We build handling robots for foundries, forges and machine shops, and sell them from our catalogue through system integrators.
Our customers need a floor-mounted, six-axis arm that lifts heavy castings out of one machine, turns them over and sets them down in the next.

1. Payload 400 kg, with its centre up to 200 mm beyond the tool flange's face and 120 mm off its axis.
2. Reach 3662 mm, from the swing axis to the wrist's centre.
3. Swing of at least 135° to each side.
4. At least 45°/s on the three main axes and 80°/s on the three wrist axes. Over a shift no axis averages more than 5 rpm.
5. Return to a taught point within ±0.5 mm.
6. Tool flange to ISO 9409-1-125-6-M10, for the grippers that customers own.
7. Mass at most 4200 kg, for the usual hall crane.
8. The base bolts to a concrete floor within 1.2 m square, leads not counted.
9. It runs from our existing control cabinet: 380 V three-phase, 10 kW mean. The cabinet's leads end in one 24 B and one 16 B rectangular connector.
10. The front two metres of the arm work in coolant spray and scale.
11. Mechanical stops back up the limits of the main axes.
12. A fitter can free any one axis by hand under the cabinet's release key. Positions survive a power cut and routine servicing.
13. The customer's fitters service it with hand tools and a crane, and can zero it again without measuring gear.
14. We expect to sell 100 a year. It is a mid-priced machine: cost matters, but a stopped line costs the customer more.

We have machining, grinding, gear cutting, sheet and plate work, welding, plastics and painting in house or nearby. Foundries, forges, moulders, heat treaters and electronics assemblers supply us.

The designer's answer:

**What the load asks**

With the hand straight, the payload's centre lies 228 + 200 mm ahead of the tilt axis and 120 mm to its side, a lever of 0.444 m. Roll and tilt must hold 400 x 9.81 x 0.444 = 1.74 kN m, and twist 400 x 9.81 x 0.12 = 0.47 kN m. About the elbow, 2.50 m back, the payload alone makes 9.8 kN m.

**Keeping weight off the far end**

1. *Both arm drives sit on the carousel.* The obvious alternative puts the forearm's motor and reducer at the elbow. They weigh 154 kg, and with the arm leaning 75° forward they would add 154 x 9.81 x 1.18 = 1.8 kN m at the shoulder. Instead a crank, coaxial with the shoulder, tilts the forearm through a rear link. Crank and forearm tail are 512 mm between pins; lower arm and link are 1220 mm.

2. *The wrist motors sit behind the elbow.* Three motors of 15.2 kg at the wrist would stand in the spray and add 45.6 x 9.81 x 2.07 = 0.9 kN m at the elbow. Three concentric shafts carry their drive forward, 55, 35 and 17 mm outside. Small ball bearings in rubber sleeves steady the inner two. Nothing electric lies ahead of the elbow.

**Holding the arm up**

3. *Springs for the lower arm.* The link keeps the forearm's angle while the arm leans, so payload, forearm and wrist (about 950 kg) act at the elbow: 950 x 9.81 x 1.18 = 11.0 kN m. With arm, link and what hangs on them I estimate 15.4 kN m. A counterweight for 11 kN m would be 1.1 t at 1 m, and would take the robot past 4200 kg. Four spring barrels, two on each side, do it for about 300 kg. At full forward lean each pair of nested springs is squeezed from 900 to 477 mm; at 27.6 N/mm that is 11.7 kN. Four of them on a 0.28 m lever give 13.1 kN m. At about 40° of lean their lever is shorter, and there the drive must add most: some 4.9 kN m, by my estimate.

4. *Weights for the forearm.* The crank already reaches backwards, so about 390 kg at 1.06 m gives back 4.1 kN m. Two cast side weights and three cut slabs make it up.

5. *Brakes that hold without the springs.* The shoulder's brake gives 72 x 236 = 17.0 kN m before losses, against 15.4 kN m. That is only a tenth above an estimate, so the moving parts must be weighed and the sum redone.

**Motors and reducers**

6. Cycloidal reducers are rated at 15 rpm. At the brief's mean of 5 rpm they bear (15/5)^0.3 = 1.39 times as much. Motor torque is taken through the gearing at 80%.

| Axis | Needed, kN m | Motor gives | Reducer bears |
|---|---|---|---|
| Shoulder | 4.9 (estimate) | 48 x 236 x 0.8 = 9.1 | 7.5 |
| Crank | 7.5 (estimate) | 48 x 270 x 0.8 = 10.4 | 9.7 |
| Roll, tilt | 1.74 and the hand's weight | 14.3 x 196 x 0.8 = 2.2 | 2.2 |
| Twist | 0.47 | 14.3 x 98 x 0.8 = 1.1 | 0.57 |

No spring helps the crank, so its reducer is a size larger than the shoulder's.

7. *Swing.* The motor stands 183 mm off centre and drives a hollow reducer through a 24:98 spur pair, 208:1 in all. This axis lifts nothing; at peak the motor gives 119 x 208 x 0.8 = 19.8 kN m to speed the arm up. The hollow reducer leaves an 88 mm bore for the cables. A crossed-roller ring, 480 x 630 mm, takes the tilting load. Ring and reducer both carry the carousel, so a 3 mm shim is ground to the gauged gap; otherwise one of them would be strained when the screws are tightened.

**Joints that stay tight**

8. The balancers pull outside the arm's ears and try to spread the fork. An M20 rod draws both elbow stubs against a strut with 110 kN, so they act as one axle and the taper bearings keep their preload. Link ends and balancer tops also run on shimmed taper bearings.

9. Buffers just beyond their ranges are meant to stop swing, arm and crank at teaching speed, not yet at full speed. Two more on the arm's back meet the link before the parallelogram folds flat.

**Cables and the rear panel**

10. Twelve motor cables run once round the swing axis, loose on a tray, before they rise. At least 1.9 m shares the 150° twist, under 80° a metre. The slack also lets the panel come out with its cables on.

11. The panel holds both sockets, six sunk brake buttons and a cell that is changed from outside. A capacitor on the encoder board keeps the turn counts meanwhile. A pin through matching holes zeroes each main axis, and a gauge with two pins each wrist axis.

**Making 100 a year**

- *Ten large links and housings:* ductile iron, sand-cast, with cores for hollows and bores. Patterns pay at this number, and hollow, tapering shapes would need much welding from plate. Most machined faces carry 4 mm of stock, or 2 mm under screw heads, and bearing seats that face each other are bored in line.
- *Side weights:* cast steel, as our foundry pours no iron this thick.
- *Stops, yokes, brackets, slabs, motor plate:* cut from plate, then drilled, and bored or milled where a fit needs it.
- *Thin covers and panels:* laser-cut sheet.
- *Pins, stubs, caps, flanges:* turned; seats of rolling bearings are ground.
- *Ten spur gears:* 42CrMo4 bar, tempered to 32 HRC. Teeth are hobbed last on a ground bore or stem, then nitrided, which needs no quench and so no grinding of flanks afterwards.
- *Bought:* motors, reducers, bearings, mitre gears, seals, buffers, sockets.

**Assembly and service**

1. Build the base with its stops, swing reducer and ring; grind the shim; lower the carousel on.
2. Join arm and crank, hoist them between the cheeks, and slide the reducers in from outside.
3. Build forearm and wrist on a bench. Hang them in the fork with strut, stubs and rod.
4. Pin the link, then add the weights.
5. Jack each balancer out to length, pin it, and swap the jack screws for breathers. Removal is the reverse, so the springs never load a pin that is being drawn.
6. Lay the cables, fit the panel, grease and zero.

**Check against the brief**

- Payload: to be tested. The drives hold it on the figures above, but castings and joints are not yet proven: their stresses, and the pull on the floor anchors, have to be calculated first.
- Reach: met, 3664 mm. Geometry gives 410 + 1220 sin 75° + 2084 = 3673 mm, but that pose opens the parallelogram to 161°. The controller stops at 156°, where the forearm dips 11.5°. A forearm 12 mm shorter would reach only 3652 mm there, 10 mm too little; the longer tube and wrist shafts give 3652 + 12 cos 11.5° = 3664 mm, for about 1% more load on the crank.
- Swing: met, ±150°.
- Speed: the drives are planned for 55°/s on the slowest main axis and 90°/s on the slowest wrist axis, against 45 and 80, and the motors' 3000 rpm allows both. With 400 kg it isn't shown: at 45°/s the crank takes about 7.5 x 0.785 / 0.8 = 7.4 kW of its motor's 7.5 kW, so that motor's torque at speed must be checked with its maker.
- Repeatability: to be tested.
- Tool flange: met, six M10 on a 125 mm circle, with an 80 mm recess and a 10 mm pin hole.
- Mass: met, 3750 kg.
- Floor space: met, about 1.0 x 1.03 m with the sockets.
- Supply: 380 V met, and the panel has the 24 B and the 16 B socket; 10 kW mean to be tested.
- Spray and scale: lip seals and closed gear rooms; to be tested.
- Stops: missed. They are meant for an overrun at teaching speed, which is to be tested. A full-speed swing at full reach carries about 8 kJ, which the controller must stop; after such a strike buffers and mounts are renewed. Because a controller can fail, the buffers of all three axes, the two that meet the link and what carries them must before release be sized to halt the arm from full speed with 400 kg on it, and be tested so. Each buffer's stroke and force, and the strength of its mount, have still to be worked out; the model has the stops meant for teaching speed.
- Brake release, kept positions, zeroing and service: provided for; to be tested.
- Cost: not costed; bought parts, castings and shop hours must be priced before the design is frozen.

Weak spots still open: the wrist reducers work above the torque they are rated for at 15 rpm, because larger ones would not fit the slim wrist. The crank's does so slightly, at 7.5 against 7.0 kN m. I expect some 10 000 h at full load, still to be confirmed by the reducers' maker and to be tested. The heavy sections of base, carousel and lower arm may hold shrink voids, so the first castings must be cut up.

design.py (build123d, millimetres) builds the pieces and their assembly, and ends with product, the parts list, where each made piece names the folder of its shop programs. Its other words: bodies: what moves as one, the first standing still; joins: how the copies of a body hold; joints: a tree, each at 0 in the pose drawn; loops: pins that close a linkage; couples: gears, screws, belts and cables; springs: their two ends; cables: drawn only; order: each copy with the way it comes from, and how far; show: about six seconds of the product at work; stands: false if it is held, hung or bolted down; mounted: what a wall, door or bench holds; yearly: how many are made in a year; spec: the ratings, loads, sizes and flows of such a product; drives: what moves each axis; tools: tool points with their payload. Part 1 of 5:

FILE: design.py
"""Six-axis parallel-link handling robot: 400 kg payload, 3662 mm reach."""

import math
from collections import namedtuple
from functools import cache

from build123d import *


# ---------------------------------------------------------------- axes and pose
SHOULDER_X, SHOULDER_Z = -410, 1125
ARM_L = 1220  # lower arm and rear link, between pins
CRANK_L, CRANK_DROP = 512, 2.5  # crank and forearm tail; their angle to the forearm
FOREARM_RISE, FOREARM_L = 225, 2072  # elbow to forearm axis, and along it to the wrist centre
FLANGE_L = 228
BASE_TURN, LEAN, PITCH, TILT = 30, 12.5, 17.1, 42
SWING_END, LEANS, CRANK_ANGLES, OPENINGS = 150, (-75, 55), (-60, 30), (24, 156)  # ranges; the opening lies between crank and lower arm
# The controller brakes each axis to rest within its range. The buffers take an overrun at teaching speed; after a strike at working speed they and their mounts are renewed.
OVERRUN = 2  # degrees from the end of a range to its buffer, at most

# ---------------------------------------------------------------- shop allowances
STOCK, SPOT = 4, 2  # on cast faces that are machined, and under screw heads
DRAFT = 1.2
LEAD = 1  # lead-in chamfer
EDGE = 0.5  # chamfer on the cut edges that a hand meets
SLIP, FIT, SNUG, PRESS = 0.04, 0.02, 0.01, 0.06  # off the shaft's diameter (f7, g6), or on it (k5, s6)
GLUE = 0.03  # play for retaining compound
SHIM = 0.5  # peeled to set the preload of a pair of taper roller bearings
SHEET, PLATE = 3.04, 4.76
PORT_PLUG, NIPPLE = (10, 8), (8, 6)  # thread and length of the headless grease plugs and of the grease nipples
DOG_POINT, DOG_BITE = (8.5, 6), 5  # of an ISO 4028 M12 set screw, and how far it enters its pin
ZERO_PIN, ZERO_GAUGE = 10, 6  # a pin through two links zeroes axes 1 to 3, and a gauge with two pins side by side axes 4 to 6
PITCHES = {4: 0.7, 5: 0.8, 6: 1, 8: 1.25, 10: 1.5, 12: 1.75, 16: 2, 20: 2.5}
TAP_DRILLS = {4: 3.3, 5: 4.2, 6: 5, 8: 6.8, 10: 8.5, 12: 10.2, 16: 14, 20: 17.5}
CLEARANCES = {4: 4.5, 5: 5.5, 6: 6.6, 8: 9, 10: 11, 12: 13.5, 16: 17.5, 20: 22}
HEADS = {4: (7, 3), 5: (8.5, 4), 6: (10, 5), 8: (13, 6), 10: (16, 8), 12: (18, 10), 16: (24, 14)}  # ISO 4762: head, key
COUNTERBORES = {4: 8, 6: 11, 8: 15, 10: 18, 12: 20, 16: 26}

Drilling = namedtuple("Drilling", "at way d depth tap thread flat ream countersink", defaults=(0, 0, False, False, 0))
Seat = namedtuple("Seat", "plane d height inner fit lead", defaults=(0, None, None))  # round cut above plane; fit: "bore" or "spigot"
Pad = namedtuple("Pad", "plane w h height")  # flat cut above plane
Back = namedtuple("Back", "plane d flats corner height", defaults=(6,))  # the back of a flange, faced round a body with these flats and corners
Slot = namedtuple("Slot", "plane w length depth")  # under plane, along its X
Rim = namedtuple("Rim", "plane d partly", defaults=(0, False))  # an edge that is broken: the mouth of a recess of diameter d, or else the outline of the face on plane; partly: only towards its +X
Keyway = namedtuple("Keyway", "key d at")  # in a shaft of diameter d, centred at that station
Key = namedtuple("Key", "w h length depth")  # DIN 6885, with its depth in the shaft
Gear = namedtuple("Gear", "module teeth start end")
Bearing = namedtuple("Bearing", "bore d w kind", defaults=("ball",))
Motor = namedtuple("Motor", "square flange body corner stator brake_d brake encoder_d length pilot shaft_d shaft key cord end")
Mitre = namedtuple("Mitre", "module teeth face bore hub back screw screw_l screw_at")  # back and screw_at: from the apex
Reducer = namedtuple("Reducer", "flange_d flange body_d body carrier_d")


def polar(r, angle):
    return r * math.cos(math.radians(angle)), r * math.sin(math.radians(angle))


def circle(pcd, count, start=0):
    return [polar(pcd / 2, start + 360 * k / count) for k in range(count)]


def corners(w, h, x=0, y=0):
    return [(x + i * w / 2, y + j * h / 2) for i, j in ((1, 1), (-1, 1), (-1, -1), (1, -1))]


def level(z, x=0, y=0, up=1):
    """A plane square to Z that looks up or down."""
    return Plane((x, y, z), (1, 0, 0), (0, 0, up))


def flank(y, x=0, z=0):
    """A plane square to Y that looks away from the middle."""
    return Plane((x, y, z), (1, 0, 0), (0, math.copysign(1, y), 0))


def across(x, z=0):
    """The middle plane, looking at the near side."""
    return Plane((x, 0, z), (1, 0, 0), (0, -1, 0))


def station(x, way=1, y=0, z=0):
    """A plane square to X."""
    return Plane((x, y, z), (0, 1, 0), (way, 0, 0))


def drilled(plane, points, d, depth, **kind):
    return [Drilling(plane.from_local_coords((x, y, 0)), -plane.z_dir, d, depth, **kind) for x, y in points]


def tapped(plane, points, size, thread, through=False, **kind):
    return drilled(plane, points, TAP_DRILLS[size], thread + (0 if through else math.ceil(3 * PITCHES[size])), tap=size, thread=thread, **kind)


class Bolts(namedtuple("Bolts", "size length grip points")):
    """A pattern of socket cap screws. grip: from under the head to the tapped face."""

    def clear(self, plane, depth, sink=0):
        return drilled(plane, self.points, CLEARANCES[self.size], depth) + (drilled(plane, self.points, COUNTERBORES[self.size], sink, flat=True) if sink else [])

    def tap(self, plane, through=0):
        return tapped(plane, self.points, self.size, through or self.length - self.grip + math.ceil(2 * PITCHES[self.size]), bool(through))

    def at(self, place):
        return [place * Pos(x, y) for x, y in self.points]


class Dowels(namedtuple("Dowels", "d length seat points play", defaults=(FIT,))):
    """A pattern of dowel pins. seat: how deep they are pressed in. play: in the piece that slips over them."""

    def tight(self, plane):
        return drilled(plane, self.points, self.d - 0.03, self.seat + 1, ream=True)

    def slip(self, plane, through=0):
        return drilled(plane, self.points, self.d + self.play, through or self.length - self.seat + 2, ream=True)

    def slot(self, plane):
        """In place of the last pin's hole: it clocks the piece, and leaves the distance to the other pin or the pilot free."""
        hole = self.slip(plane)[-1]
        return Slot(plane.shift_origin(hole.at), hole.d, self.d + 2, hole.depth)

    def at(self, place):
        return [place * Pos(x, y, -self.seat) for x, y in self.points]


def grease_ways(faces, depth, fitting=PORT_PLUG):
    size, length = fitting
    return [h for face in faces for h in drilled(face, [(0, 0)], TAP_DRILLS[size], depth, tap=size, thread=min(depth, length + 5))]


def zero_hole(face, d, depth):
    return drilled(face, [(0, 0)], d, depth, ream=True)


# ---------------------------------------------------------------- base and axis 1
FOOT_X, FOOT_L, FOOT_W, FOOT_H, FOOT_CUT = -88, 996, 1000, 42, 100
ANCHOR_D, ANCHOR_SPOT_D, ANCHORS = 25, 50, corners(850, 580, FOOT_X) + corners(580, 850, FOOT_X)  # for M24
JACKS = corners(856, 790, FOOT_X) + corners(790, 880, FOOT_X)
SOLES = corners(690, 690, FOOT_X)
SKIRT = [(40, -75, 480), (62, -68, 464), (120, -45, 440), (180, -23, 421), (239, -2, 398)]  # height, centre, radius
BASE_WALL = 26
WELL_X, WELL_D, TRAY_D, TRAY_Z = -40, 750, 800, 12  # a tray shuts the base from below, and carries the harness's loop
TRAY_BOLTS = Bolts(6, 16, SHEET, circle(778, 8, 22.5))
DECK_Z, ROOF_Z, LEDGE_Z, RACE_Z, NECK_Z = 235, 196, 235, 315, 390
NECK_D = 660
BOX_X, BOX_W, PANEL_Z = 412, 490, 132
PANEL_W, PANEL_H, GASKET_T, GASKET_FITTED = 440, 156, 2, 1.6
STOP_RING_D, STOP_RING_BORE, STOP_RING_H, STOP_FOOT_H, STOP_BLOCK_H = 920, 700, 38.1, 15.88, 101.6
STOP_HOLES, STOP_BLOCK_W, STOP_R = 36, 210, 385
BUFFER_D, BUFFER_L, BUFFER_STUD = 56, 55, 20
DOG_RADII, DOG_Z, DOG_ANGLE = (345, 440), 305, SWING_END + 1  # the dog is cast with the carousel, and meets each buffer squarely
SLEWING_RING, RACE_STEP = Bearing(480, 630, 50), 5
SWING_SEAL = Bearing(590, 630, 16)
SWING_REDUCER = Reducer(520, 30, 470, 70, 430)
SWING_INPUT_D, SWING_INPUT_BORE = 150, 110
CARRIER_Z, SWING_MOTOR_Z, PINION_RECESS = 338, 470, 18
# With ring and reducer bolted down, the step between them and the carousel's own step are gauged, and the shim is ground to their difference within 0.01
CARRIER_SHIM = Bearing(340, 426, 3)
SWING_DRAIN = Plane((*polar(NECK_D / 2 + 2, 97.5), 292), z_dir=(*polar(1, 97.5), 0))  # lets out the grease of gears, reducer and slewing ring
CENTRE_GEAR, SWING_PINION = Gear(3, 98, 0, 30), Gear(3, 24, 0, 32)
CENTRE_GEAR_Z, CENTRE_REGISTER = CARRIER_Z + 5, 4
GEAR_ROOM_Z = CENTRE_GEAR_Z + CENTRE_GEAR.end + 5
SWING_MOTOR_X = -CENTRE_GEAR.module * (CENTRE_GEAR.teeth + SWING_PINION.teeth) / 2
RACE_TOP = RACE_Z + SLEWING_RING.w + RACE_STEP
TUBE_D, TUBE_BORE, TUBE_L, TUBE_Z, TUBE_FLANGE_D, TUBE_FLANGE = 100, 88, 240, 404, 134, 8
TUBE_SEAL, SWING_INPUT_FOOT = Bearing(TUBE_D, 125, 12), -60  # keeps the gears' grease off the cables
RING_BOLTS = Bolts(12, 45, STOP_RING_H - 13, circle(750, 12, 15))
STOP_BOLTS = Bolts(16, 130, STOP_BLOCK_H + STOP_FOOT_H - 17, [(x, -STOP_R - y) for x in (-55, 55) for y in (-15, 25)])
STOP_DOWELS = Dowels(20, 120, 25, [(-20, -374), (20, -374)], 0.1)  # shear pins, from the base through ring and foot into the block
FOOT_BOLTS = Bolts(10, 35, STOP_FOOT_H, [polar(410, -90 + a) for a in (-36, -26, 26, 36)])
CASE_BOLTS = Bolts(12, 60, SWING_REDUCER.flange, circle(496, 24))
RACE_BOLTS = Bolts(12, 60, SLEWING_RING.w - 13, circle(598, 24))
GEAR_BOLTS = Bolts(8, 30, 17, circle(130, 6))
TUBE_BOLTS = Bolts(6, 35, TUBE_FLANGE + 16, circle(118, 4, 45))
PANEL_BOLTS = Bolts(6, 20, PLATE + GASKET_FITTED, corners(420, 136) + corners(140, 136))
SOCKETS, BUTTONS = [(-138, 30), (-6, 30)], [(70 + 22 * k, 30) for k in range(6)]
GUARD_AT, GUARD_W, GUARD_H, GUARD_T, GUARD_WELL = (125, 30), 138, 40, 15, 19.5  # each button lies 4 deep in a well of its own
GUARD_BOLTS = Bolts(4, 20, GUARD_T, corners(88, 28, *GUARD_AT))
SOCKET_PITCHES, SOCKET_DEPTH = (130, 103), 22  # Han 24 B and Han 16 B
SOCKET_BOLTS = Bolts(4, 10, 5.5, [p for at, pitch in zip(SOCKETS, SOCKET_PITCHES) for p in corners(pitch, 32, *at)])
POWER_PINS = [(k, first + 17 * n, 7) for k, first in enumerate((-42, -32)) for n in range(3)]  # which socket, and where on its back
FEED_PIN, BRAKE_PIN, EARTH_PINS = (38, -10), (20, -10), [(52, -10), (52, 10)]
EARTH_AT, EARTH_STUD, EARTH_WASHER, LUG_T, LUG_L = (56, 6), (6, 16), Bearing(6.4, 11, 0.7), 1, 20
BASE_EARTH, EARTH_BOLTS = station(BOX_X - 14, 1, 125, PANEL_Z + 46), Bolts(6, 12, LUG_T + EARTH_WASHER.w, [(0, 0)])  # a bare, faced lug in the window
POST_D, POST_L, CLAMP_BOLTS = 8.7, 60, Bolts(6, 20, 12, [(-189, -12), (-72, 3), (0, -12)])  # the cable clamp behind the sockets; its steel posts bond the screens to the plate
BOARD_W, BOARD_H, BOARD_R, BOARD_T, BOARDS, STANDOFF_D, STANDOFF_L = 170, 50, 2, 2.4, [(-98, -29), (98, -29)], 7.1, 16
BOARD_HOLES = corners(BOARD_W - 12, BOARD_H - 12)
BOARD_PLUGS, BOARD_FEED, BOARD_PLUG_H = [(-55 + 22 * k, 18) for k in range(6)], (-35, -16), 7  # one for each axis, and the lead to the socket
CELL_D, CELL_L, CELL_PLUG = 14.3, 50.3, (60, -13)  # IEC 60086 size AA, and where its lead meets the encoder board
HOLDER_Y, HOLDER_D, HOLDER_BACK, HOLDER_NECK, HOLDER_THREAD = -38, 20, 42, 12, 8  # the cell is changed from outside, under a screw cap
HOLDER_BOLTS = Bolts(4, 8, 3, [(0, -16), (0, 16)])
BOARD_BOLTS = Bolts(4, 8, BOARD_T, [(x + u, y + v) for x, y in BOARDS for u, v in BOARD_HOLES])

# ---------------------------------------------------------------- carousel, axes 2 and 3
TABLE_D, TABLE_Z, FLOOR_Z, DRUM_Z = 890, 395, 430, 582
CHEEK_Y, CHEEK_IN, CHEEK_WEB, CHEEK_RIM = 400, 350, 375, 285
CHEEK_SEAT = CHEEK_Y - 5
LUG_X, LUG_Z, LUG_R = SHOULDER_X - 36, SHOULDER_Z + 282, 52
CHEEK_EYE = (-542, 1362)
CHEEK = [(-185, 422, 10), (137, 422, 10), (107, 652, 40), (-40, 1035, -40), (-94, 1126, 14), (-138, 1185, -45), (-224, 1296, 14), (-266, 1326, -16),
         (LUG_X, LUG_Z, LUG_R), (-520, 1402, -16), (*CHEEK_EYE, 22), (-588, 1340, -18), (-603, 1290, 27), (-600, 775, 30), (-432, 612, 30), (-215, 562, -20)]
LIFT_D, LIFT_HOLES = 25, [(-603, 1292, 116), (-128, 1063, 116), (-588, 914, 35), (*CHEEK_EYE, 50)]  # x, z, depth
CHEEK_RIBS, RIB_HOLES = [(-81, 803), (-81, 833)], [(-41, 0), (41, 0)]
GLAND_PAD, ACCESS_PAD, PAD_W, PAD_H = (-340, 829, 414), (2, 567, 405), 212, 112  # x, z, face
GLANDS = [(62, 18), (62, -20)]
LEDGE_TOP, LEDGE_X, BUFFER_X, ARM_BUFFER_L = 922, -562, -596, 72
ARM_LUG_Y, CRANK_LUG_Y, STOP_LUG_W = -195, 205, 60
# Two buffers on the ledge stop the lower arm forward, one the crank upward, and one the arm backward
ARM_BUFFERS = [*(level(LEDGE_TOP, BUFFER_X, y) for y in (-70, 70, CRANK_LUG_Y)), station(LEDGE_X, 1, ARM_LUG_Y, LEDGE_TOP - 32)]
STOP_POST_X, STOP_POST_L, STOP_POST_W, STOP_POST_T, CRANK_BUFFER_L = 108, 223, 60, 76.2, 30  # its buffer meets the crank's pad
POST_FOOT_W, POST_BOLTS = 144, Bolts(16, 55, 30, corners(44, 108))  # four screws, because the pad also pushes it sideways
ARM_REDUCER = Reducer(412, 22, 330, 110, 280)
CRANK_EXTRA = 20  # no balancer helps the crank, so its reducer is the next size, and longer by so much
CRANK_REDUCER = ARM_REDUCER._replace(flange=ARM_REDUCER.flange + CRANK_EXTRA)
HUB_Y, HUB_R, HUB_PILOT, HUB_EYE = 262, 175, 6, 100
ADAPTER_D, ADAPTER_H, ADAPTER_BOSS_D, ADAPTER_BOSS = 384, 18, 300, 5
MAIN_MOTOR = Motor(220, 20, 200, 104, 190, 176, 245, 120, 295, 200, 42, 110, Key(12, 8, 90, 5), 3, Bolts(12, 30, 5, [(0, 0)]))
MAIN_BOLTS = Bolts(12, 40, MAIN_MOTOR.flange, circle(235, 4, 45))
MOTOR_TURN, SHAFT_COLLAR = 45, 7
TABLE_BOLTS = Bolts(12, 45, TABLE_Z - SPOT - RACE_TOP, [p for k, p in enumerate(circle(515, 24)) if k not in (11, 13)])
SWING_BOLTS = Bolts(16, 80, TABLE_Z - SPOT - CARRIER_Z, [polar(192.5, 22.5 * k) for k in range(-6, 7)])
SWING_FILLER, ADAPTER_FILLERS = level(TUBE_Z + STOCK, 0, -110), [(0, -128), (0, 128)]  # grease goes in and out here
COVER_X, COVER_R, COVER_W = 75, 385, 550
COVER_BOLTS = Bolts(8, 20, SHEET, [polar(360, a) for a in (-42, -21, 0, 21, 42)] + [(x, y) for x in (130, 200) for y in (-260, 260)])
SHOULDER_BOLTS = Bolts(12, 60, ARM_REDUCER.flange + ADAPTER_H, circle(360, 24))
CARRIER_BOLTS = Bolts(16, 140, CHEEK_SEAT - 20 - HUB_Y, circle(230, 18))  # their friction bears 32000 N m
CRANK_CASE_BOLTS, CRANK_CARRIER_BOLTS = (b._replace(length=b.length + CRANK_EXTRA, grip=b.grip + CRANK_EXTRA) for b in (SHOULDER_BOLTS, CARRIER_BOLTS))
PAD_BOLTS = Bolts(6, 16, SHEET, corners(PAD_W - 24, PAD_H - 24))

# ---------------------------------------------------------------- lower arm, crank, link
ARM_ROWS = [(70, -215, 125, -140, 150), (180, -190, 122, -100, 178), (290, -150, 120, -42, 200), (400, -125, 120, -12, 208), (510, -120, 120, -4, 208),
            (620, -128, 128, -10, 202), (730, -160, 160, -26, 188), (840, -210, 210, -48, 168), (950, -230, 230, -68, 150)]  # x, near, far, back, front
ARM_WALL, EAR_IN, EAR_Y, EAR_R, ANCHOR_L, NOSE_R = 20, 190, 236, 108, 1335, 50
ARM_PAD, ARM_PAD_Y, ARM_PAD_HOLES = [(340, 74), (425, 74), (475, 127), (425, 180), (340, 180)], 144, corners(30, 70, 377, 127)
HUB_BEARING, HUB_BEARING_Y, CRANK_HUB_Y = Bearing(200, 250, 24, "roller"), 168, 146  # it floats endwise, so that the two reducers don't load each other
HUB_SEAL, HUB_CAP = Bearing(220, 250, 15), Bearing(0, 150, 13)
LINK_STOP_X, LINK_STOP_Z = round(polar(CRANK_L, OPENINGS[0] - OVERRUN)[0]), -37  # buffers on the arm's back meet the link's eyes before the parallelogram folds
ELBOW_BEARING, ELBOW_SEAL, ELBOW_BEARING_Y, ELBOW_HUB_Y, ELBOW_HUB_BORE = Bearing(90, 140, 32, "taper"), Bearing(105, 140, 13), 136, 186, 118
# An M20 rod draws both stubs against a strut with 110 kN. So they are one axle, which keeps the balancers from spreading the fork and the tapers at their preload
STRUT, STRUT_SEAL, STRUT_SEAL_Y, ELBOW_ROD_L = Bearing(50, 80, 276), Bearing(80, 125, 12), 112, 470
STUB_D, STUB_H, STUB_PCD, STUB_PILOT, STUB_SINK_D, STUB_SINK = 156, 18, 132, 12, 50, 24
STUB_BOLTS = Bolts(10, 30, STUB_H - 11, circle(STUB_PCD, 8, 22.5))
STUB_JACKS = circle(STUB_PCD, 2)  # two screws in these threads push a stub out of its recess
FORK_IN, FORK_Y, EYE_Y, EYE_R, LINK_T = 64, 122, 58, 98, 58
PIN_BEARING, PIN_SEAL, PIN_BEARING_Y = Bearing(65, 100, 23, "taper"), Bearing(80, 100, 12), 93
PIN_COVER_D, PIN_COVER_H = 166, 14
PIN_BOLTS = Bolts(8, 20, PIN_COVER_H - 8, circle(142, 10))
CRANK = [(0, 0, HUB_R - 6), (380, -215, -100), (540, -108, 54), (800, -130, -60), (965, -50, 20), (965, 245, 20), (330, 130, -100)]
CRANK_TUNNEL, CRANK_CORES, CRANK_CORE_D = (202, 211), [(278, 176), (350, 120)], 44  # they lighten the deep wall along its neutral line
WEIGHT_IN, WEIGHT_Y, SLAB_T, WEIGHT_FACET = 156, 280, 101.6, 30
WEIGHT = [(822, 56, 14), (822, -96, 30), (891, -169, 30), (1103, -163, 30), (1237, -43, 20), (1225, 167, 20), (1097, 225, 20)]
SLAB = [(992, 278), (992, -150), (1100, -148), (1215, -40), (1205, 160), (1095, 242), (1034, 280)]
MIDDLE_SLAB = [(992, 72), *SLAB[1:4], (1205, 152)]  # the link passes over it
TIE_RODS, TIE_ROD_L, ROD_BITE, NUT_SINK = [(865, -20), (945, 28)], 455, 30, 36  # they clamp the two weights on the crank
SLAB_RODS, SLAB_ROD_L = [(1060, -80), (1150, 100)], 365  # they clamp the slabs on the near weight, 7 clear of the far one
WEIGHT_DOWELS, DOWEL_SPOTS = Dowels(20, 60, 32, [(0, 0)]), [(855, 35), (955, -35)]
CRANK_GUSSET = [(643, 85), (778, -47)]  # its lower edge, where each wall widens to the weights
EYE_BOLT, EYE_BOLT_D, EYE_BOLT_BORE, EYE_BOLT_RISE = (16, 27), 63, 35, 32  # DIN 580, on the sloping back of each outer slab
WEIGHT_EYE, WEIGHT_EYE_SLOPE = (1010, 172), 32  # a thread for an eye bolt
FIXTURE_D, ARM_FIXTURE, CRANK_FIXTURE = 9, [(1020, 5), (1020, 95)], [(265, 30), (265, -70), (200, -10), (265, -20), (690, 0)]  # clamping holes
HUB_FIXTURE = circle(120, 12)
CRANK_PAD_AT, CRANK_PAD_SLOPE = (690, -114), 22
CRANK_PAD_BOLTS = Bolts(8, 25, 6, [(-32, 0), (32, 0)])

# ---------------------------------------------------------------- balancers
BALANCER_Y, BARREL_PITCH, BARREL_D, BARREL_WALL, BARREL_L = 320, 170, 156, 7, 793
BRACKET_T, BRACKET_W, BRACKET_DROP, BRACKET_PLATE, BRACKET_R = 152.4, 330, 78, 30, 46
BRACKET_PEAK, BRACKET_RECESS_D, BRACKET_RECESS, SEAL_ROOM = 82, 78, 42, 10
YOKE_T, YOKE_W, YOKE_TOP, YOKE_R = 38.1, 224, 60, 46
PIVOT_D, PIVOT_HEAD_D, PIVOT_HEAD_H = 45, 78, 10
PIVOT_BUSH, ANCHOR_BEARING = Bearing(PIVOT_D, 50, 35), Bearing(PIVOT_D, 68, 15, "taper")
ANCHOR_Y, ANCHOR_BOSS_D, ANCHOR_SEAL, ANCHOR_PILOT = 276, 68, Bearing(55, 68, 8), 3  # the ear's boss reaches into the bracket
ANCHOR_LOCK, ANCHOR_LOCK_Y, LINK_LOCK = (12, 30), 212, (12, 60)  # the dog-point screws in anchor and link pins
ANCHOR_BOLTS = Bolts(12, 30, 7.5, [(0, 0)])
ROD_D, ROD_L, ROD_SOCKET, BUSH = 30, 830, 10, Bearing(30, 36, 40)  # inside the barrel
PLUG_FLANGE, PLUG_L, CROSS_PIN_D, CROSS_PIN_AT = 6, 55, 20, 32
CROSS_PIN_L, CROSS_PIN_PULLER = 50, (10, 18)  # a DIN 7979 pull dowel from each side, so that the plug's middle stays open to jack screw and air
PLUG_PILOT_D, PLUG_PILOT = 40, 4
# A draw rod in the rod's thread pulls each piston in until its barrel is pinned. To hang a balancer or take it off, an M16 x 180 jack screw in place of each breather
# bears with its dog point in the piston screw's socket and takes the springs' force off pivot and anchor pin
BREATHER = (16, 12)
CAP_D, CAP_FLANGE, CAP_L, CAP_FLOOR, PISTON_H = 162, 16, 15, 7, 38
GLAND_D, GLAND_ROOT_D, GLAND_L = 56, 136, 20
SPRINGS = {"outer": (136, 16, 22, "right"), "inner": (94, 11, 31, "left")}  # outside, wire, coils, hand; greased
SPRING_FREE = 900
SPRING_GUIDE = Bearing(32, 70, 400)  # it stands in the cap and keeps the inner spring straight, as the honed barrel does the outer; the piston is 65 off it when the arm meets its buffers
PIVOT_BOLTS = Bolts(6, 20, PIVOT_HEAD_H, circle(63, 4, 45))
PLUG_BOLTS = Bolts(12, 40, 25, circle(84, 4, 45))
ROD_BOLTS = Bolts(16, 45, 22, [(0, 0)])
PISTON_BOLTS = Bolts(16, 35, PISTON_H - ROD_SOCKET - 17, [(0, 0)])

# ---------------------------------------------------------------- forearm, by stations along its axis
HOUSING_R, ROOT_R, ROOT_X, ROOT_T, GEAR_FACE, MOTOR_PLATE_T = 172, 190, -192, 35, 200, 25
GEAR_CASE = [(-67, 187), (-76, 72), (-162, 27), (-162, -107), (162, -107), (162, 27), (76, 72), (67, 187)]
GEAR_ROOM = [(-50, 170), (-59, 60), (-144, 16), (-144, -89), (144, -89), (144, 16), (59, 60), (50, 170)]
CONE_R, CONE_TIP_R, JOINT_X, JOINT_R, JOINT_T = 156, 112, -928, 135, 37
TUBE_R, NOSE_X, NOSE_FLANGE_R, NOSE_T = 100, -1812, 119, 56
NOSE_WEB_X, ROLL_SEAL = NOSE_X + 52, Bearing(75, 100, 10)  # they shut the roll reducer's grease in
ROOT_PILOT, JOINT_PILOT, WEB_BORE, RIB_X, RIB_BORE = 280, 190, 66, -1250, 140
CONE_PADS = [(-620, 90, 162), (-465, 90, 165), (-625, 270, 170), (-470, 270, 170), (-545, 0, 156), (-397, 0, 160), (-545, 180, 156), (-397, 180, 160)]  # station, angle, height
TUBE_PADS = [(-1530, 90, 118), (-1390, 90, 118), (-1450, 0, 107), (-1450, 180, 107)]
HOSE_HOLES = [(-40, 0), (40, 0)]
LIFT_BOSSES = [(-95, 200), (71, 212)]
DRAIN_PAD, DRAIN_PAD_H, DRAIN_PAD_HOLES = (90, 36), 6, [(0, -30), (0, 30)]
ROOT_BOLTS = Bolts(12, 55, ROOT_T, circle(350, 16, 11.25))
JOINT_BOLTS = Bolts(12, 55, JOINT_T, circle(240, 12, 15))
CASE_LID_BOLTS = Bolts(8, 30, MOTOR_PLATE_T - 9, [(s * y, z) for s in (-1, 1) for y, z in ((37, 178), (105, 46), (153, -3), (132, -98))] + [(0, -98)])  # clear of the motors' O-rings
CASE_LID_DOWELS = Dowels(8, 24, 13, [(-128, 34), (128, 34)])  # they set the centres of the three spur pairs
WRIST_MOTOR = Motor(130, 12, 118, 63, 140, 108, 188, 76, 250, 110, 24, 50, Key(8, 7, 36, 4), 2.5, Bolts(8, 20, 4, [(0, 0)]))
FLUTE_W, FLUTE_PITCH = 5, 40  # two grooves run along each side of a wrist motor
WRIST_BOLTS = Bolts(8, 25, WRIST_MOTOR.flange, circle(145, 4, 45))
# Spur pairs behind the elbow: shaft gear, motor pinion, and the motor's angle about the shafts
STAGES = {"roll": (Gear(2, 79, 104, 124), Gear(2, 41, 103, 125), 90), "tilt": (Gear(2, 68, 144, 162), Gear(2, 35, 143, 163), -23), "twist": (Gear(2, 60, 176, 194), Gear(2, 43, 175, 195), 203)}
PINION_END = GEAR_FACE + MOTOR_PLATE_T - SHAFT_COLLAR
BIG_MITRE, SMALL_MITRE = Mitre(2.5, 28, 12, 35, 50, 65, 6, 8, 54), Mitre(2, 22, 9, 17, 32, 40, 5, 8, 33)
NEEDLE_BEARING, THRUST_BEARING = Bearing(17, 25, 16), Bearing(17, 30, 4)  # behind the twist shaft's mitre gear
SHAFTS = {"roll": (55, 45, NOSE_X - 4, 122), "tilt": (35, 24, SMALL_MITRE.back + THRUST_BEARING.w - FOREARM_L, 158), "twist": (17, 0, 18 - FOREARM_L, 212)}  # outside, bore, front, rear
SHAFT_LEAD = 0.3  # their edges are broken by so much
KEYS = {"roll": Key(14, 6, 24, 3.5), "tilt": Key(10, 6, 18, 3.7), "twist": Key(5, 5, 18, 3)}
KEY_STATIONS = {"roll": (NOSE_X + 20, 107), "tilt": (55 - FOREARM_L, 147), "twist": (30 - FOREARM_L, 186)}
ROLL_BEARING, TILT_BEARING, TWIST_BEARING, NECK_BEARING = Bearing(55, 90, 18), Bearing(35, 62, 14), Bearing(17, 40, 12), Bearing(35, 72, 17)
REAR_BEARING_X, MID_BEARING_X = 75, JOINT_X + 14
GEAR_ROOM_SEAL = Bearing(55, 80, 8)  # on the roll shaft before its rear bearing: it keeps the spur pairs' grease out of the forearm
GEAR_ROOM_SEAL_X = REAR_BEARING_X - 1 - GEAR_ROOM_SEAL.w
STEADIES = {"tilt": (Bearing(35, 44, 5), [-910]), "twist": (Bearing(17, 23, 4), [-1290, -570])}  # sealed ball bearings in the bore of the next shaft, against sag and whirl
STEADY_SLEEVE, STEADY_LIP, STEADY_STRETCH = 0.62, 0.6, 0.2  # lipped rubber stretched round each, and squeezed to 0.5: it takes up the drawn bore's scatter and keeps the ring from creeping

# ---------------------------------------------------------------- wrist, about its centre
ROLL_REDUCER, TILT_REDUCER, TWIST_REDUCER = Reducer(238, 20, 202, 40, 156), Reducer(238, 30, 202, 38, 166), Reducer(164, 18, 130, 33, 110)
NECK_HALF, NECK_HEAD_R, NECK_FLANGE_R, NECK_FLANGE_X, NECK_FACE = 50, 58, 100, 204, 230
CHEEK_GAP, DRUM_R, DRUM_Y, CASE_Y, CASE_R, CASE_L, BARREL_R, TWIST_SEAT = 54, 125, 96, 105, 80, 146, 85, 175
TILT_GEAR, CROSS_GEAR = Gear(2, 64, 85, 101), Gear(2, 32, 85, 101)
CROSS_X = TILT_GEAR.module * (TILT_GEAR.teeth + CROSS_GEAR.teeth) / 2
CROSS_BEARING, SUPPORT_BEARING, SUPPORT_Y, TRUNNION_Y = Bearing(25, 52, 20.6), Bearing(90, 115, 13), 65, 82
TRUNNION_SEAL = Bearing(90, 110, 8)  # it keeps the spur pair's grease in, and dirt off the support bearing
TRUNNION_SEAL_Y = SUPPORT_Y - 0.5 - TRUNNION_SEAL.w
SLEEVE_D, SLEEVE_BORE, SLEEVE_START, SLEEVE_FLANGE_D, SLEEVE_RECESS = 80, 64, 57.5, 90, NECK_FACE - 4.5
SLEEVE_PLAY = 0.12  # behind the sleeve's flange, so that the neck always seats on the roll reducer first
CIRCLIP, CIRCLIP_GROOVE = Bearing(63, 75, 2.5), 2.65  # DIN 472 for a 72 bore, as fitted
MITRE_ROOM_R = 42  # cast 4 or more clear of the big mitre gears
TOOL_D, TOOL_H, TOOL_RECESS = 160, 26, 8  # ISO 9409-1-125-6-M10
TILT_COVER_H, TILT_CARRIER_L, TILT_WALL = 8, 61, 8
# By friction alone these joints bear 6300 N m or more at roll and tilt, and 2600 at the twist case; the tool flange's bears 1900, and its dowel 1400 more.
ROLL_BOLTS = Bolts(8, 25, ROLL_REDUCER.flange - 9, circle(220, 16, 11.25))
NECK_BOLTS = Bolts(12, 45, NECK_FACE - NECK_FLANGE_X, [polar(66, 90 * k + a) for k in range(4) for a in (-18, 0, 18)])
TILT_BOLTS = Bolts(8, 55, TILT_REDUCER.flange + TILT_COVER_H, circle(220, 18, 10))
PIVOT_CARRIER_BOLTS = Bolts(12, 70, 51, [polar(68, 60 + 20 * k) for k in range(13)])  # sunk in the carrier, so that their heads pass 5 under the case's end wall
TRUNNION_PCD = 72
TRUNNION_BOLTS = Bolts(6, 30, 22, circle(TRUNNION_PCD, 8)[1:])  # none over the shafts
TWIST_BOLTS = Bolts(6, 20, TWIST_REDUCER.flange - 7, circle(147, 18))
TOOL_BOLTS, TOOL_DOWEL = Bolts(12, 25, 6, circle(58, 8, 22.5)), Dowels(10, 24, 14, [(-45, 0)])
SIDE_BOLTS = Bolts(5, 12, PLATE, [polar(CASE_R - 6, a) for a in (120, 160, 200, 240)] + [(x, s * (CASE_R - 6)) for x in (15, 60, 105) for s in (-1, 1)] + [(CASE_L - 7, s * 40) for s in (-1, 1)])
ZERO_BLOCK_W, ZERO_BLOCK_L, ZERO_BLOCK_H, ZERO_BOLTS = 20, 30, 8, Bolts(4, 10, 4, [(0, -9), (0, 9)])  # one on each side of axis 4 guides a pin of the gauge
NECK_PAD_X, NECK_PAD_BOLTS = 120, Bolts(5, 12, 6, [(0, -15), (0, 15)])  # the stops of the tilt; their screws lie under their faces
TILT_END, TILT_OVERRUN, LANDING_L, PROW_L = 120, 1, 50, 25  # just beyond each end of its range the housing lands flat on a pad, with its prow clear of the neck

# ---------------------------------------------------------------- harness
AXES = ["swing", "shoulder", "crank", "roll", "tilt", "twist"]
POWER_D, SIGNAL_D, FEED_D = {"Main": 14, "Wrist": 11}, 8, 7
BUNDLE_R, BUNDLE_STEPS = 30, (32, -22)  # inside the cable tube: the power cables on one side, the encoder cables on the other
# From the panel the bundle runs once round axis 1, loose on the tray, and is clamped untwisted with that axis in the middle of its range.
# So 1.9 m or more share the twist, 80 degrees a metre at most, and the panel comes out 400 with all its cables on.
LOOP, LOOP_START, LOOP_Z = (240, 190, 190), 110, TRAY_Z + BUNDLE_R + 5  # to the front, to each side and to the back
BELLY_LOOP = [(-400, 200, 620), (-565, 115, 795), (-245, 0, 790)]  # slack in the carousel, which the shoulder draws
HUB_BAR_TURN = 30  # the wrist's cables leave the arm's hub so far to the back, and so stay off the carousel's ledge
LANES = {"twist": (-19, -30), "roll": (2, -9), "tilt": (16, 27)}  # power and encoder cable, side by side across the arm
SLACK = [(170, -25), (320, 150), (465, 40), (610, 158), (765, 20), (880, 35)]  # waves in the lower arm, which give the 130 that the elbow draws
DROPS = {"twist": (256, 286), "roll": (256, 246), "tilt": (256, 246)}  # where they rise between the wrist motors
GROMMET_Z, GROMMET_T = -135, 20
# The wrist's cables are clamped on the carousel, at the arm's hub and under the elbow, so that each joint bends a free length of its own.
BAR_L, BAR_W, BAR_T, BAR_BOLTS = 160, 30, 16, Bolts(6, 20, 9, [(-70, 0), (70, 0)])
STAND_X, STAND_Y, STAND_H, STAND_FOOT, STAND_BEND = -255, 200, 190, 45, 5
STAND_BOLTS = Bolts(8, 20, PLATE, [(-28, -45), (-28, 45)])
EARTH_BOWS = [[(80, 4, 44)], [(95, -8, -28), (95, 60, -300), (50, 60, -300), (50, 0, -45)]]  # from the lugs on plate and base; the second lets the panel come out
CROTCH_WINDOW, LINER_T, LINER_L = (170, 110, 40), 4, 26  # width, height, corner


def cable_d(axis, k):
    """Of the power (0) or the encoder cable (1) of an axis."""
    return SIGNAL_D if k else POWER_D["Wrist" if axis in STAGES else "Main"]


def in_bundle(axis, k):
    return polar(BUNDLE_R, 180 * k + BUNDLE_STEPS[k] * (AXES.index(axis) - 2.5))


# ================================================================ features that many pieces share
def outline(points, plane=Plane.XY):
    """A polygon; a third number rounds that corner."""
    spots, edges = [Vector(*p[:2]) for p in points], []
    for k, p in enumerate(points):
        a, b = (spots[k - 1] - spots[k]).normalized(), (spots[(k + 1) % len(spots)] - spots[k]).normalized()
        r, half = p[2] if len(p) > 2 else 0, math.radians(a.get_angle(b)) / 2
        edges.append([spots[k] + a * (r / math.tan(half)), spots[k] + (a + b).normalized() * (r / math.sin(half) - r), spots[k] + b * (r / math.tan(half)), r])
    lines = [e for now, then in zip(edges, edges[1:] + edges[:1]) for e in ([Edge.make_three_point_arc(*now[:3])] if now[3] else []) + [Edge.make_line(now[2], then[0])]]
    return plane * Face(Wire(lines))


def rounded(points, r):
    return [(*p[:2], r) for p in points]


def belt(wheels, plane=Plane.XY, grow=0):
    """The outline that runs anticlockwise round circles (x, y, r); a negative r is a hollow."""
    ways, edges = [], []
    for (x, y, r), (u, v, s) in zip(wheels, wheels[1:] + wheels[:1]):
        ways.append(math.degrees(math.atan2(v - y, u - x) - math.acos((r - s) / math.hypot(u - x, v - y))))
    rim = lambda k, angle: Vector(*wheels[k][:2]) + Vector(*polar(wheels[k][2] + grow, angle))
    for k, (_, _, r) in enumerate(wheels):
        sweep = (ways[k] - ways[k - 1]) % 360 - 360 * (r < 0)
        edges += [Edge.make_three_point_arc(*(rim(k, ways[k - 1] + f * sweep) for f in (0, 0.5, 1))), Edge.make_line(rim(k, ways[k]), rim((k + 1) % len(wheels), ways[k]))]
    return plane * Face(Wire(edges))


def slab(wheels, near, far, edge=0, draft=DRAFT):
    """A side outline drawn out along Y, with draft from the middle plane and rounded edges."""
    reach, slope = max(near, far), math.tan(math.radians(draft))
    with BuildPart() as part:
        loft([belt(wheels, Plane.XZ.offset(y), (reach - abs(y)) * slope) for y in (near, 0, -far)], ruled=True)
        if edge:
            ends = part.faces().filter_by(Axis.Y).sort_by(Axis.Y)
            fillet(ends[0].edges() + ends[-1].edges(), edge)
    return part.part


def beam(rows, r, wall=0, plane=Plane.XY):
    """A flowing body through rounded sections (x, y0, y1, z0, z1), crowned at y = 0 for draft."""
    sections = []
    for x, y0, y1, z0, z1 in rows:
        y0, y1, z0, z1, crown = y0 + wall, y1 - wall, z0 + wall, z1 - wall, 0.04
        sections.append(plane * outline([(y0, z0 - crown * y0, r), (0, z0, 4 * r), (y1, z0 + crown * y1, r), (y1, z1 - crown * y1, r), (0, z1, 4 * r), (y0, z1 + crown * y0, r)], station(x)))
    with BuildPart() as part:
        loft(sections)
    return part.part


def prism(points, plane, start, end, mode=Mode.ADD, taper=0):
    face = outline(points, plane.offset(start))
    extrude(face, abs(end - start), dir=plane.z_dir * math.copysign(1, end - start), taper=taper, mode=mode)


def lathe(profile, plane=Plane.XY, mode=Mode.ADD):
    """Revolves a profile of (radius, height) about the plane's normal."""
    revolve(outline(profile, Plane(plane.origin, plane.x_dir, -plane.y_dir)), Axis(plane.origin, plane.z_dir), mode=mode)


def boss(plane, d, start, end, mode=Mode.ADD, draft=3):
    lathe([(0, start), (d / 2 + abs(end - start) * math.tan(math.radians(draft)), start), (d / 2, end), (0, end)], plane, mode)


def broken(profile, size=0.5):
    """A turned profile with its square outside corners chamfered."""
    area = sum(a[0] * b[1] - a[1] * b[0] for a, b in zip(profile, profile[1:] + profile[:1]))
    points = []
    for k, p in enumerate(profile):
        a, b = Vector(*profile[k - 1]) - Vector(*p), Vector(*profile[(k + 1) % len(profile)]) - Vector(*p)
        if p[0] > 0 and b.cross(a).Z * area > 0 and abs(a.get_angle(b) - 90) < 1 and min(a.length, b.length) > 2 * size:
            points += [tuple(Vector(*p) + v.normalized() * size)[:2] for v in (a, b)]
        else:
            points.append(p)
    return points


def steps(*rows):
    """The corners of one side of a turned profile, from rows of (diameter, from, to)."""
    return [(d / 2, z) for d, start, end in rows for z in (start, end)]


def drill(holes):
    """Holes, with threads at their major diameter."""
    cutters = []
    for h in holes:
        plane = Plane(h.at - h.way * 0.5, z_dir=h.way)
        cutters += [Solid.make_cylinder(d / 2, depth + 0.5, plane) for d, depth in ((h.d, h.depth * (h.depth > h.thread)), (h.tap, h.thread)) if d and depth]
        if h.countersink:
            cutters.append(Solid.make_cone(h.countersink / 2 + 0.5, h.d / 2, (h.countersink - h.d) / 2 + 0.5, plane))
    add(cutters, mode=Mode.SUBTRACT)


def cutter(cut):
    """What a seat, a pad, a slot or a back takes away, each fit with its lead-in."""
    with BuildPart() as part:
        if isinstance(cut, Pad):
            prism(rounded(corners(cut.w, cut.h), 9.5), cut.plane, 0, cut.height)
        elif isinstance(cut, Slot):
            with BuildSketch(cut.plane):
                SlotOverall(cut.length, cut.w)
            extrude(amount=-cut.depth)
        elif isinstance(cut, Back) and cut.corner == cut.flats / 2:
            lathe(steps((cut.d, 0, cut.height), (cut.flats, cut.height, 0)), cut.plane)
        elif isinstance(cut, Back):
            boss(cut.plane, cut.d, 0, cut.height, draft=0)
            prism(rounded(corners(cut.flats, cut.flats), cut.corner), cut.plane, 0, cut.height, Mode.SUBTRACT)
        else:
            r, s, z = cut.d / 2, cut.inner / 2, cut.lead
            outer = [(r, z - LEAD), (r + LEAD, z), (r + LEAD, cut.height)] if cut.fit == "bore" else [(r, cut.height)]
            inner = [(s - LEAD, cut.height), (s - LEAD, z), (s, z - LEAD)] if cut.fit == "spigot" else [(s, cut.height)]
            lathe([(s, 0), (r, 0), *outer, *inner], cut.plane)
    return part.part


def machine(cuts):
    for cut in cuts:
        add(cutter(cut), mode=Mode.SUBTRACT)


def rim_wire(piece, rim):
    flats = [face for face in piece.faces().filter_by(GeomType.PLANE).filter_by(rim.plane) if abs(rim.plane.to_local_coords(face.center()).Z) < 0.01]
    wires = [wire for face in flats for wire in face.inner_wires() if abs(wire.length - math.pi * rim.d) < 1] if rim.d else [face.outer_wire() for face in flats]
    return min(wires, key=lambda wire: (wire.bounding_box().center() - rim.plane.origin).length)


def on_rim(rim, point):
    return not rim.partly or rim.plane.to_local_coords(point).X > 0


def break_edges(part, rims):
    if rims:
        chamfer([edge for rim in rims for edge in rim_wire(part.part, rim).edges() if on_rim(rim, edge @ 0.5)], EDGE)


def bore(plane, d, depth, inner=0):
    """An H7 seat that is depth deep under the face on plane."""
    return Seat(plane.offset(-depth), d, depth + 0.5, inner, "bore", depth)


def facing(plane, d, inner=0, height=2 * STOCK):
    return Seat(plane, d, height, inner)


def involute(gear, backlash):
    """Points (radius, half angle) up one flank, 20 degrees."""
    pitch = gear.module * gear.teeth / 2
    base, root, tip = pitch * math.cos(math.radians(20)), pitch - 1.25 * gear.module, pitch + gear.module
    roll = lambda r: math.sqrt(max((r / base) ** 2 - 1, 0)) - math.acos(min(base / r, 1))
    half = (math.pi * gear.module / 2 - backlash) / (2 * pitch) + roll(pitch)
    return [(r, math.degrees(half - roll(r))) for r in (root, max(base, root + 0.3 * gear.module), pitch, tip)]


BACKLASH = 0.1


def teeth(gear):
    """Cuts spur teeth into the blank, the first on +X."""
    root, foot, pitch, tip = involute(gear, BACKLASH)
    edges = []
    for k in range(gear.teeth):
        at = lambda p, side, n=k: Vector(*polar(p[0], 360 * n / gear.teeth + side * p[1]), gear.start)
        edges += [Edge.make_line(at(root, -1), at(foot, -1)), Edge.make_three_point_arc(at(foot, -1), at(pitch, -1), at(tip, -1)), Edge.make_line(at(tip, -1), at(tip, 1)),
                  Edge.make_three_point_arc(at(tip, 1), at(pitch, 1), at(foot, 1)), Edge.make_line(at(foot, 1), at(root, 1)), Edge.make_line(at(root, 1), at(root, -1, k + 1))]
    extrude(Face(Wire.make_circle(tip[0] + 5, level(gear.start)), [Wire(edges)]), gear.end - gear.start, dir=(0, 0, 1), mode=Mode.SUBTRACT)


def tip_d(gear):
    return gear.module * (gear.teeth + 2)


def meshed(driver, turn, driven, line):
    """How far the driven gear is turned to mesh, when it lies at the angle line from the driver."""
    return line + 180 + 180 / driven.teeth + (line - turn) * driver.teeth / driven.teeth


def keyway_top(key, d):
    return d / 2 + key.h - key.depth + 0.3


def hub_keyway(key, d, start, end):
    prism(corners(keyway_top(key, d), key.w, keyway_top(key, d) / 2), Plane.XY, start, end, Mode.SUBTRACT)


def key_body(way, height, mode=Mode.ADD):
    with BuildSketch(Plane((way.d / 2 - way.key.depth, 0, way.at), (0, 0, 1), (1, 0, 0))) as slot:
        SlotOverall(way.key.length, way.key.w)
    extrude(slot.sketch, height, mode=mode)


def shaft_keyway(way):
    key_body(way, way.key.depth + 1, Mode.SUBTRACT)


def turned(profile, holes=()):
    with BuildPart() as part:
        lathe(profile)
        if holes:
            drill(holes)
    return part.part


def plate(points, thickness, holes=(), windows=(), rims=()):
    with BuildPart() as part:
        prism(points, Plane.XY, 0, thickness)
        for window in windows:
            prism(window, Plane.XY, 0, thickness, Mode.SUBTRACT)
        drill(holes)
        break_edges(part, rims)
    return part.part


def machined(casting, cuts, holes, rims=()):
    with BuildPart() as part:
        add(casting)
        machine(cuts)
        drill(holes)
        break_edges(part, rims)
    return part.part


# ================================================================ base
TRAY_FACE = level(TRAY_Z, WELL_X, up=-1)
PANEL_FACE, PANEL_WINDOW = station(BOX_X, z=PANEL_Z), rounded(corners(PANEL_W - 44, PANEL_H - 40), 10)

@cache
def base_casting():
    with BuildPart() as part:
        foot = [p for i, j in ((1, 1), (-1, 1), (-1, -1), (1, -1)) for p in [(FOOT_X + i * FOOT_L / 2, j * (FOOT_W / 2 - FOOT_CUT), 20), (FOOT_X + i * (FOOT_L / 2 - FOOT_CUT), j * FOOT_W / 2, 20)][::i * j]]
        prism(foot, Plane.XY, 3, FOOT_H, taper=2)
        fillet(part.edges().group_by(Axis.Z)[-1], 6)
        for x, y in SOLES:
            boss(level(0, x, y), 240, 4, -STOCK, draft=10)
        loft([Face(Wire.make_circle(r, level(z, x))) for z, x, r in SKIRT])
        prism(rounded(corners(260, BOX_W, BOX_X - 138), 20), Plane.XY, FOOT_H - 2, DECK_Z - 4, taper=DRAFT)  # connector box
        prism(rounded(corners(PANEL_W + 4, PANEL_H + 4), 12), PANEL_FACE, -30, STOCK)
        boss(Plane.XY, NECK_D - 2, ROOF_Z, NECK_Z + STOCK, draft=DRAFT)
        # the hollow inside
        (_, x0, r0), (_, x1, r1) = SKIRT[1], SKIRT[-1]
        loft([Face(Wire.make_circle(r0 - BASE_WALL, level(FOOT_H, x0))), Face(Wire.make_circle(r1 - BASE_WALL + 8, level(ROOF_Z, x1 - 10)))], mode=Mode.SUBTRACT)
        prism(rounded(corners(230, BOX_W - 2 * BASE_WALL - 8, BOX_X - 145), 15), Plane.XY, FOOT_H, ROOF_Z, Mode.SUBTRACT)
        prism(PANEL_WINDOW, PANEL_FACE, -40, STOCK + 1, Mode.SUBTRACT)
        prism([(-8, 14), (-8, -8, 6), (8, -8, 6), (8, 14)], BASE_EARTH, -16, SPOT)
        boss(level(0, WELL_X), WELL_D, -STOCK - 1, FOOT_H + 1, Mode.SUBTRACT)
        ledge, race = SWING_REDUCER.body_d / 2 - STOCK, SLEWING_RING.d / 2 - STOCK
        lathe([(0, ROOF_Z - 1), (ledge, ROOF_Z - 1), (ledge, LEDGE_Z + STOCK), (274, LEDGE_Z + STOCK, 5), (278, RACE_Z + STOCK), (race, RACE_Z + STOCK), (race + 1, NECK_Z + 9), (0, NECK_Z + 9)], mode=Mode.SUBTRACT)
        lathe([(272, ROOF_Z - 1), (335, ROOF_Z - 1), (312, ROOF_Z + 22, 8), (295, ROOF_Z + 22, 8)], mode=Mode.SUBTRACT)
    return part.part


BASE_CUTS = [*(facing(level(0, x, y, -1), 270, height=STOCK + 1) for x, y in SOLES), facing(TRAY_FACE, TRAY_D + 6, WELL_D - 10, TRAY_Z + 1),
             facing(level(NECK_Z), 680, 600), facing(level(DECK_Z), 850, STOP_RING_BORE - 3), bore(level(NECK_Z), SLEWING_RING.d, NECK_Z - RACE_Z, 530),
             facing(level(LEDGE_Z), 530, 440), bore(level(LEDGE_Z), SWING_REDUCER.body_d, LEDGE_Z - ROOF_Z + 1, 410),
             Pad(PANEL_FACE, PANEL_W + 16, PANEL_H + 16, 6), facing(BASE_EARTH, 22, height=SPOT + 1)]
GATE_FLAT = Pad(level(2, FOOT_X - FOOT_L / 2 - 11), 24, 160, 25)  # where the gate was
BASE_HOLES = [*drilled(level(FOOT_H - SPOT), ANCHORS, ANCHOR_D, FOOT_H - SPOT + STOCK, countersink=ANCHOR_D + 2 * EDGE), *drilled(level(FOOT_H + 10), ANCHORS, ANCHOR_SPOT_D, 10 + SPOT, flat=True), *tapped(level(FOOT_H), JACKS, 12, FOOT_H, True),
              *RING_BOLTS.tap(level(DECK_Z)), *RACE_BOLTS.tap(level(RACE_Z)), *CASE_BOLTS.tap(level(LEDGE_Z), LEDGE_Z - ROOF_Z), *PANEL_BOLTS.tap(PANEL_FACE),
              *EARTH_BOLTS.tap(BASE_EARTH, 16), *STOP_DOWELS.tight(level(DECK_Z)), *grease_ways([SWING_DRAIN], 58), *TRAY_BOLTS.tap(TRAY_FACE)]
ANCHOR_RIMS = [Rim(level(FOOT_H, x, y), ANCHOR_SPOT_D) for x, y in ANCHORS if x < max(ANCHORS)[0]]  # the two rear spot faces run out into the skirt
BASE_RIMS = [Rim(level(NECK_Z)), Rim(PANEL_FACE)]


def make_base():
    return machined(base_casting(), [*BASE_CUTS, GATE_FLAT], BASE_HOLES, ANCHOR_RIMS + BASE_RIMS)


TRAY_HOLES = TRAY_BOLTS.clear(level(SHEET), SHEET)


def make_base_tray():
    return turned([(0, 0), *steps((TRAY_D, 0, SHEET)), (0, SHEET)], TRAY_HOLES)


def stop_ring_blank():
    with BuildSketch() as ring:
        Circle(STOP_RING_D / 2)
        Circle(STOP_RING_BORE / 2, mode=Mode.SUBTRACT)
    return ring.sketch


SWING_ZERO = polar(425, 5)
STOP_RING_HOLES = [*RING_BOLTS.clear(level(STOP_RING_H), STOP_RING_H, 13), *STOP_BOLTS.tap(level(STOP_RING_H), STOP_RING_H), *FOOT_BOLTS.tap(level(STOP_RING_H)),
                   *(h for x, y in circle(STOP_RING_D, STOP_HOLES) for h in tapped(Plane((x, y, STOP_RING_H / 2), z_dir=(x, y, 0)), [(0, 0)], 20, 24, countersink=20 + 2 * EDGE)),
                   *STOP_DOWELS.slip(level(STOP_RING_H), STOP_RING_H), *zero_hole(level(STOP_RING_H, *SWING_ZERO), ZERO_PIN, 20)]
STOP_RING_RIMS = [Rim(level(0, up=-1)), Rim(level(STOP_RING_H)), Rim(level(STOP_RING_H), STOP_RING_BORE), *(Rim(level(STOP_RING_H, x, y), COUNTERBORES[RING_BOLTS.size]) for x, y in RING_BOLTS.points)]


def make_stop_ring():
    with BuildPart() as part:
        extrude(stop_ring_blank(), STOP_RING_H)
        drill(STOP_RING_HOLES)
        break_edges(part, STOP_RING_RIMS)
    return part.part


def stop_foot_blank():
    with BuildSketch() as foot:
        Circle(STOP_RING_D / 2)
        Circle(STOP_RING_BORE / 2 + 8, mode=Mode.SUBTRACT)
        Polygon((0, 0), polar(900, -132), polar(900, -48), align=None, mode=Mode.INTERSECT)
        fillet(foot.vertices(), 8)
    return foot.sketch


STOP_FOOT_HOLES = STOP_BOLTS.clear(level(STOP_FOOT_H), STOP_FOOT_H) + FOOT_BOLTS.clear(level(STOP_FOOT_H), STOP_FOOT_H) + STOP_DOWELS.slip(level(STOP_FOOT_H), STOP_FOOT_H)
STOP_FOOT_RIMS = [Rim(level(STOP_FOOT_H))]


def make_stop_foot():
    with BuildPart() as part:
        extrude(stop_foot_blank(), STOP_FOOT_H)
        drill(STOP_FOOT_HOLES)
        break_edges(part, STOP_FOOT_RIMS)
    return part.part


STOP_BLOCK = rounded([(-STOP_BLOCK_W / 2, 40 - STOP_R), (-STOP_BLOCK_W / 2, -42 - STOP_R), (0, -70 - STOP_R), (STOP_BLOCK_W / 2, -42 - STOP_R), (STOP_BLOCK_W / 2, 40 - STOP_R)], 5)
STOP_BUFFERS = [station(s * STOP_BLOCK_W / 2, s, -STOP_R, STOP_BLOCK_H / 2) for s in (-1, 1)]


def buffer_holes(faces):
    return [h for face in faces for h in tapped(face, [(0, 0)], 12, BUFFER_STUD + 4)]


STOP_BLOCK_HOLES = STOP_BOLTS.clear(level(STOP_BLOCK_H), STOP_BLOCK_H, 17) + buffer_holes(STOP_BUFFERS) + STOP_DOWELS.slip(Plane.XY.rotated((0, 180, 0)), 44)


def make_stop_block():
    return plate(STOP_BLOCK, STOP_BLOCK_H, STOP_BLOCK_HOLES)


PANEL, HOLDER_FACE = rounded(corners(PANEL_W, PANEL_H), 10), level(PLATE, 0, HOLDER_Y)
PANEL_WINDOWS = [rounded(corners(pitch - 17, 35, *at), 2) for at, pitch in zip(SOCKETS, SOCKET_PITCHES)]
PANEL_HOLES = [*PANEL_BOLTS.clear(level(PLATE), PLATE), *drilled(level(PLATE), BUTTONS, 10.2, PLATE), *SOCKET_BOLTS.tap(level(PLATE), PLATE), *GUARD_BOLTS.tap(level(PLATE), PLATE),
               *drilled(HOLDER_FACE, [(0, 0)], HOLDER_D + 0.5, PLATE), *HOLDER_BOLTS.tap(HOLDER_FACE, PLATE),
               *(h for points, d in ((BOARD_BOLTS.points, STANDOFF_D), (CLAMP_BOLTS.points, POST_D), ([EARTH_AT], EARTH_STUD[0])) for h in drilled(level(PLATE), points, d, PLATE, ream=True))]
PANEL_RIMS = [Rim(level(PLATE))]


def make_connector_plate():
    return plate(PANEL, PLATE, PANEL_HOLES, PANEL_WINDOWS, PANEL_RIMS)


GASKET_HOLES = PANEL_BOLTS.clear(level(GASKET_T), GASKET_T)
GUARD_HOLES = drilled(level(GUARD_T), BUTTONS, GUARD_WELL, GUARD_T) + GUARD_BOLTS.clear(level(GUARD_T), GUARD_T)


def make_panel_gasket():
    return plate(PANEL, GASKET_T, GASKET_HOLES, [PANEL_WINDOW])


def make_button_guard():
    return plate(corners(GUARD_W, GUARD_H, *GUARD_AT), GUARD_T, GUARD_HOLES)


def carrier_shim_blank():
    with BuildSketch() as ring:
        Circle(CARRIER_SHIM.d / 2)
        Circle(CARRIER_SHIM.bore / 2, mode=Mode.SUBTRACT)
    return ring.sketch


CARRIER_SHIM_HOLES = SWING_BOLTS.clear(level(CARRIER_SHIM.w), CARRIER_SHIM.w)


def make_carrier_shim():
    with BuildPart() as part:
        extrude(carrier_shim_blank(), CARRIER_SHIM.w)
        drill(CARRIER_SHIM_HOLES)
    return part.part


BOARD, BOARD_SCREW_HOLES = rounded(corners(BOARD_W, BOARD_H), BOARD_R), drilled(level(BOARD_T), BOARD_HOLES, 4.3, BOARD_T)


def make_brake_board():
    return plate(BOARD, BOARD_T, BOARD_SCREW_HOLES)


def make_encoder_board():
    return plate(BOARD, BOARD_T, BOARD_SCREW_HOLES)


CENTRE_GEAR_PROFILE = broken(steps((tip_d(CENTRE_GEAR), 0, CENTRE_GEAR.end), (SWING_INPUT_BORE, CENTRE_GEAR.end, CENTRE_REGISTER), (SWING_INPUT_D, CENTRE_REGISTER, 0)))
CENTRE_GEAR_HOLES = GEAR_BOLTS.clear(level(CENTRE_GEAR.end), CENTRE_GEAR.end - CENTRE_REGISTER, 9)


def make_centre_gear():
    with BuildPart() as part:
        lathe(CENTRE_GEAR_PROFILE)
        teeth(CENTRE_GEAR)
        drill(CENTRE_GEAR_HOLES)
    return part.part


SWING_PINION_L = PINION_RECESS + MAIN_MOTOR.shaft - SHAFT_COLLAR
SWING_PINION_PROFILE = broken(steps((tip_d(SWING_PINION), 0, SWING_PINION.end), (62, SWING_PINION.end, SWING_PINION_L), (MAIN_MOTOR.shaft_d, SWING_PINION_L, PINION_RECESS), (MAIN_MOTOR.shaft_d + 8, PINION_RECESS, 0)))


def make_swing_pinion():
    with BuildPart() as part:
        lathe(SWING_PINION_PROFILE)
        teeth(SWING_PINION)
        hub_keyway(MAIN_MOTOR.key, MAIN_MOTOR.shaft_d, 0, SWING_PINION_L)
    return part.part


CABLE_TUBE_SEAT = (TUBE_D - 2 * SLIP, -TUBE_L, 0)
CABLE_TUBE_PROFILE = broken(steps(CABLE_TUBE_SEAT, (TUBE_FLANGE_D, 0, TUBE_FLANGE), (TUBE_BORE, TUBE_FLANGE, -TUBE_L)), 1.5)
CABLE_TUBE_HOLES = TUBE_BOLTS.clear(level(TUBE_FLANGE), TUBE_FLANGE)


def make_cable_tube():
    return turned(CABLE_TUBE_PROFILE, CABLE_TUBE_HOLES)


# ================================================================ carousel
SIDES = (-1, 1)  # near, far
DOG = [(side * (STOP_BLOCK_W / 2 + BUFFER_L - polar(r, DOG_ANGLE)[1]) / polar(1, DOG_ANGLE)[0], r, 4) for side in SIDES for r in DOG_RADII[::side]]
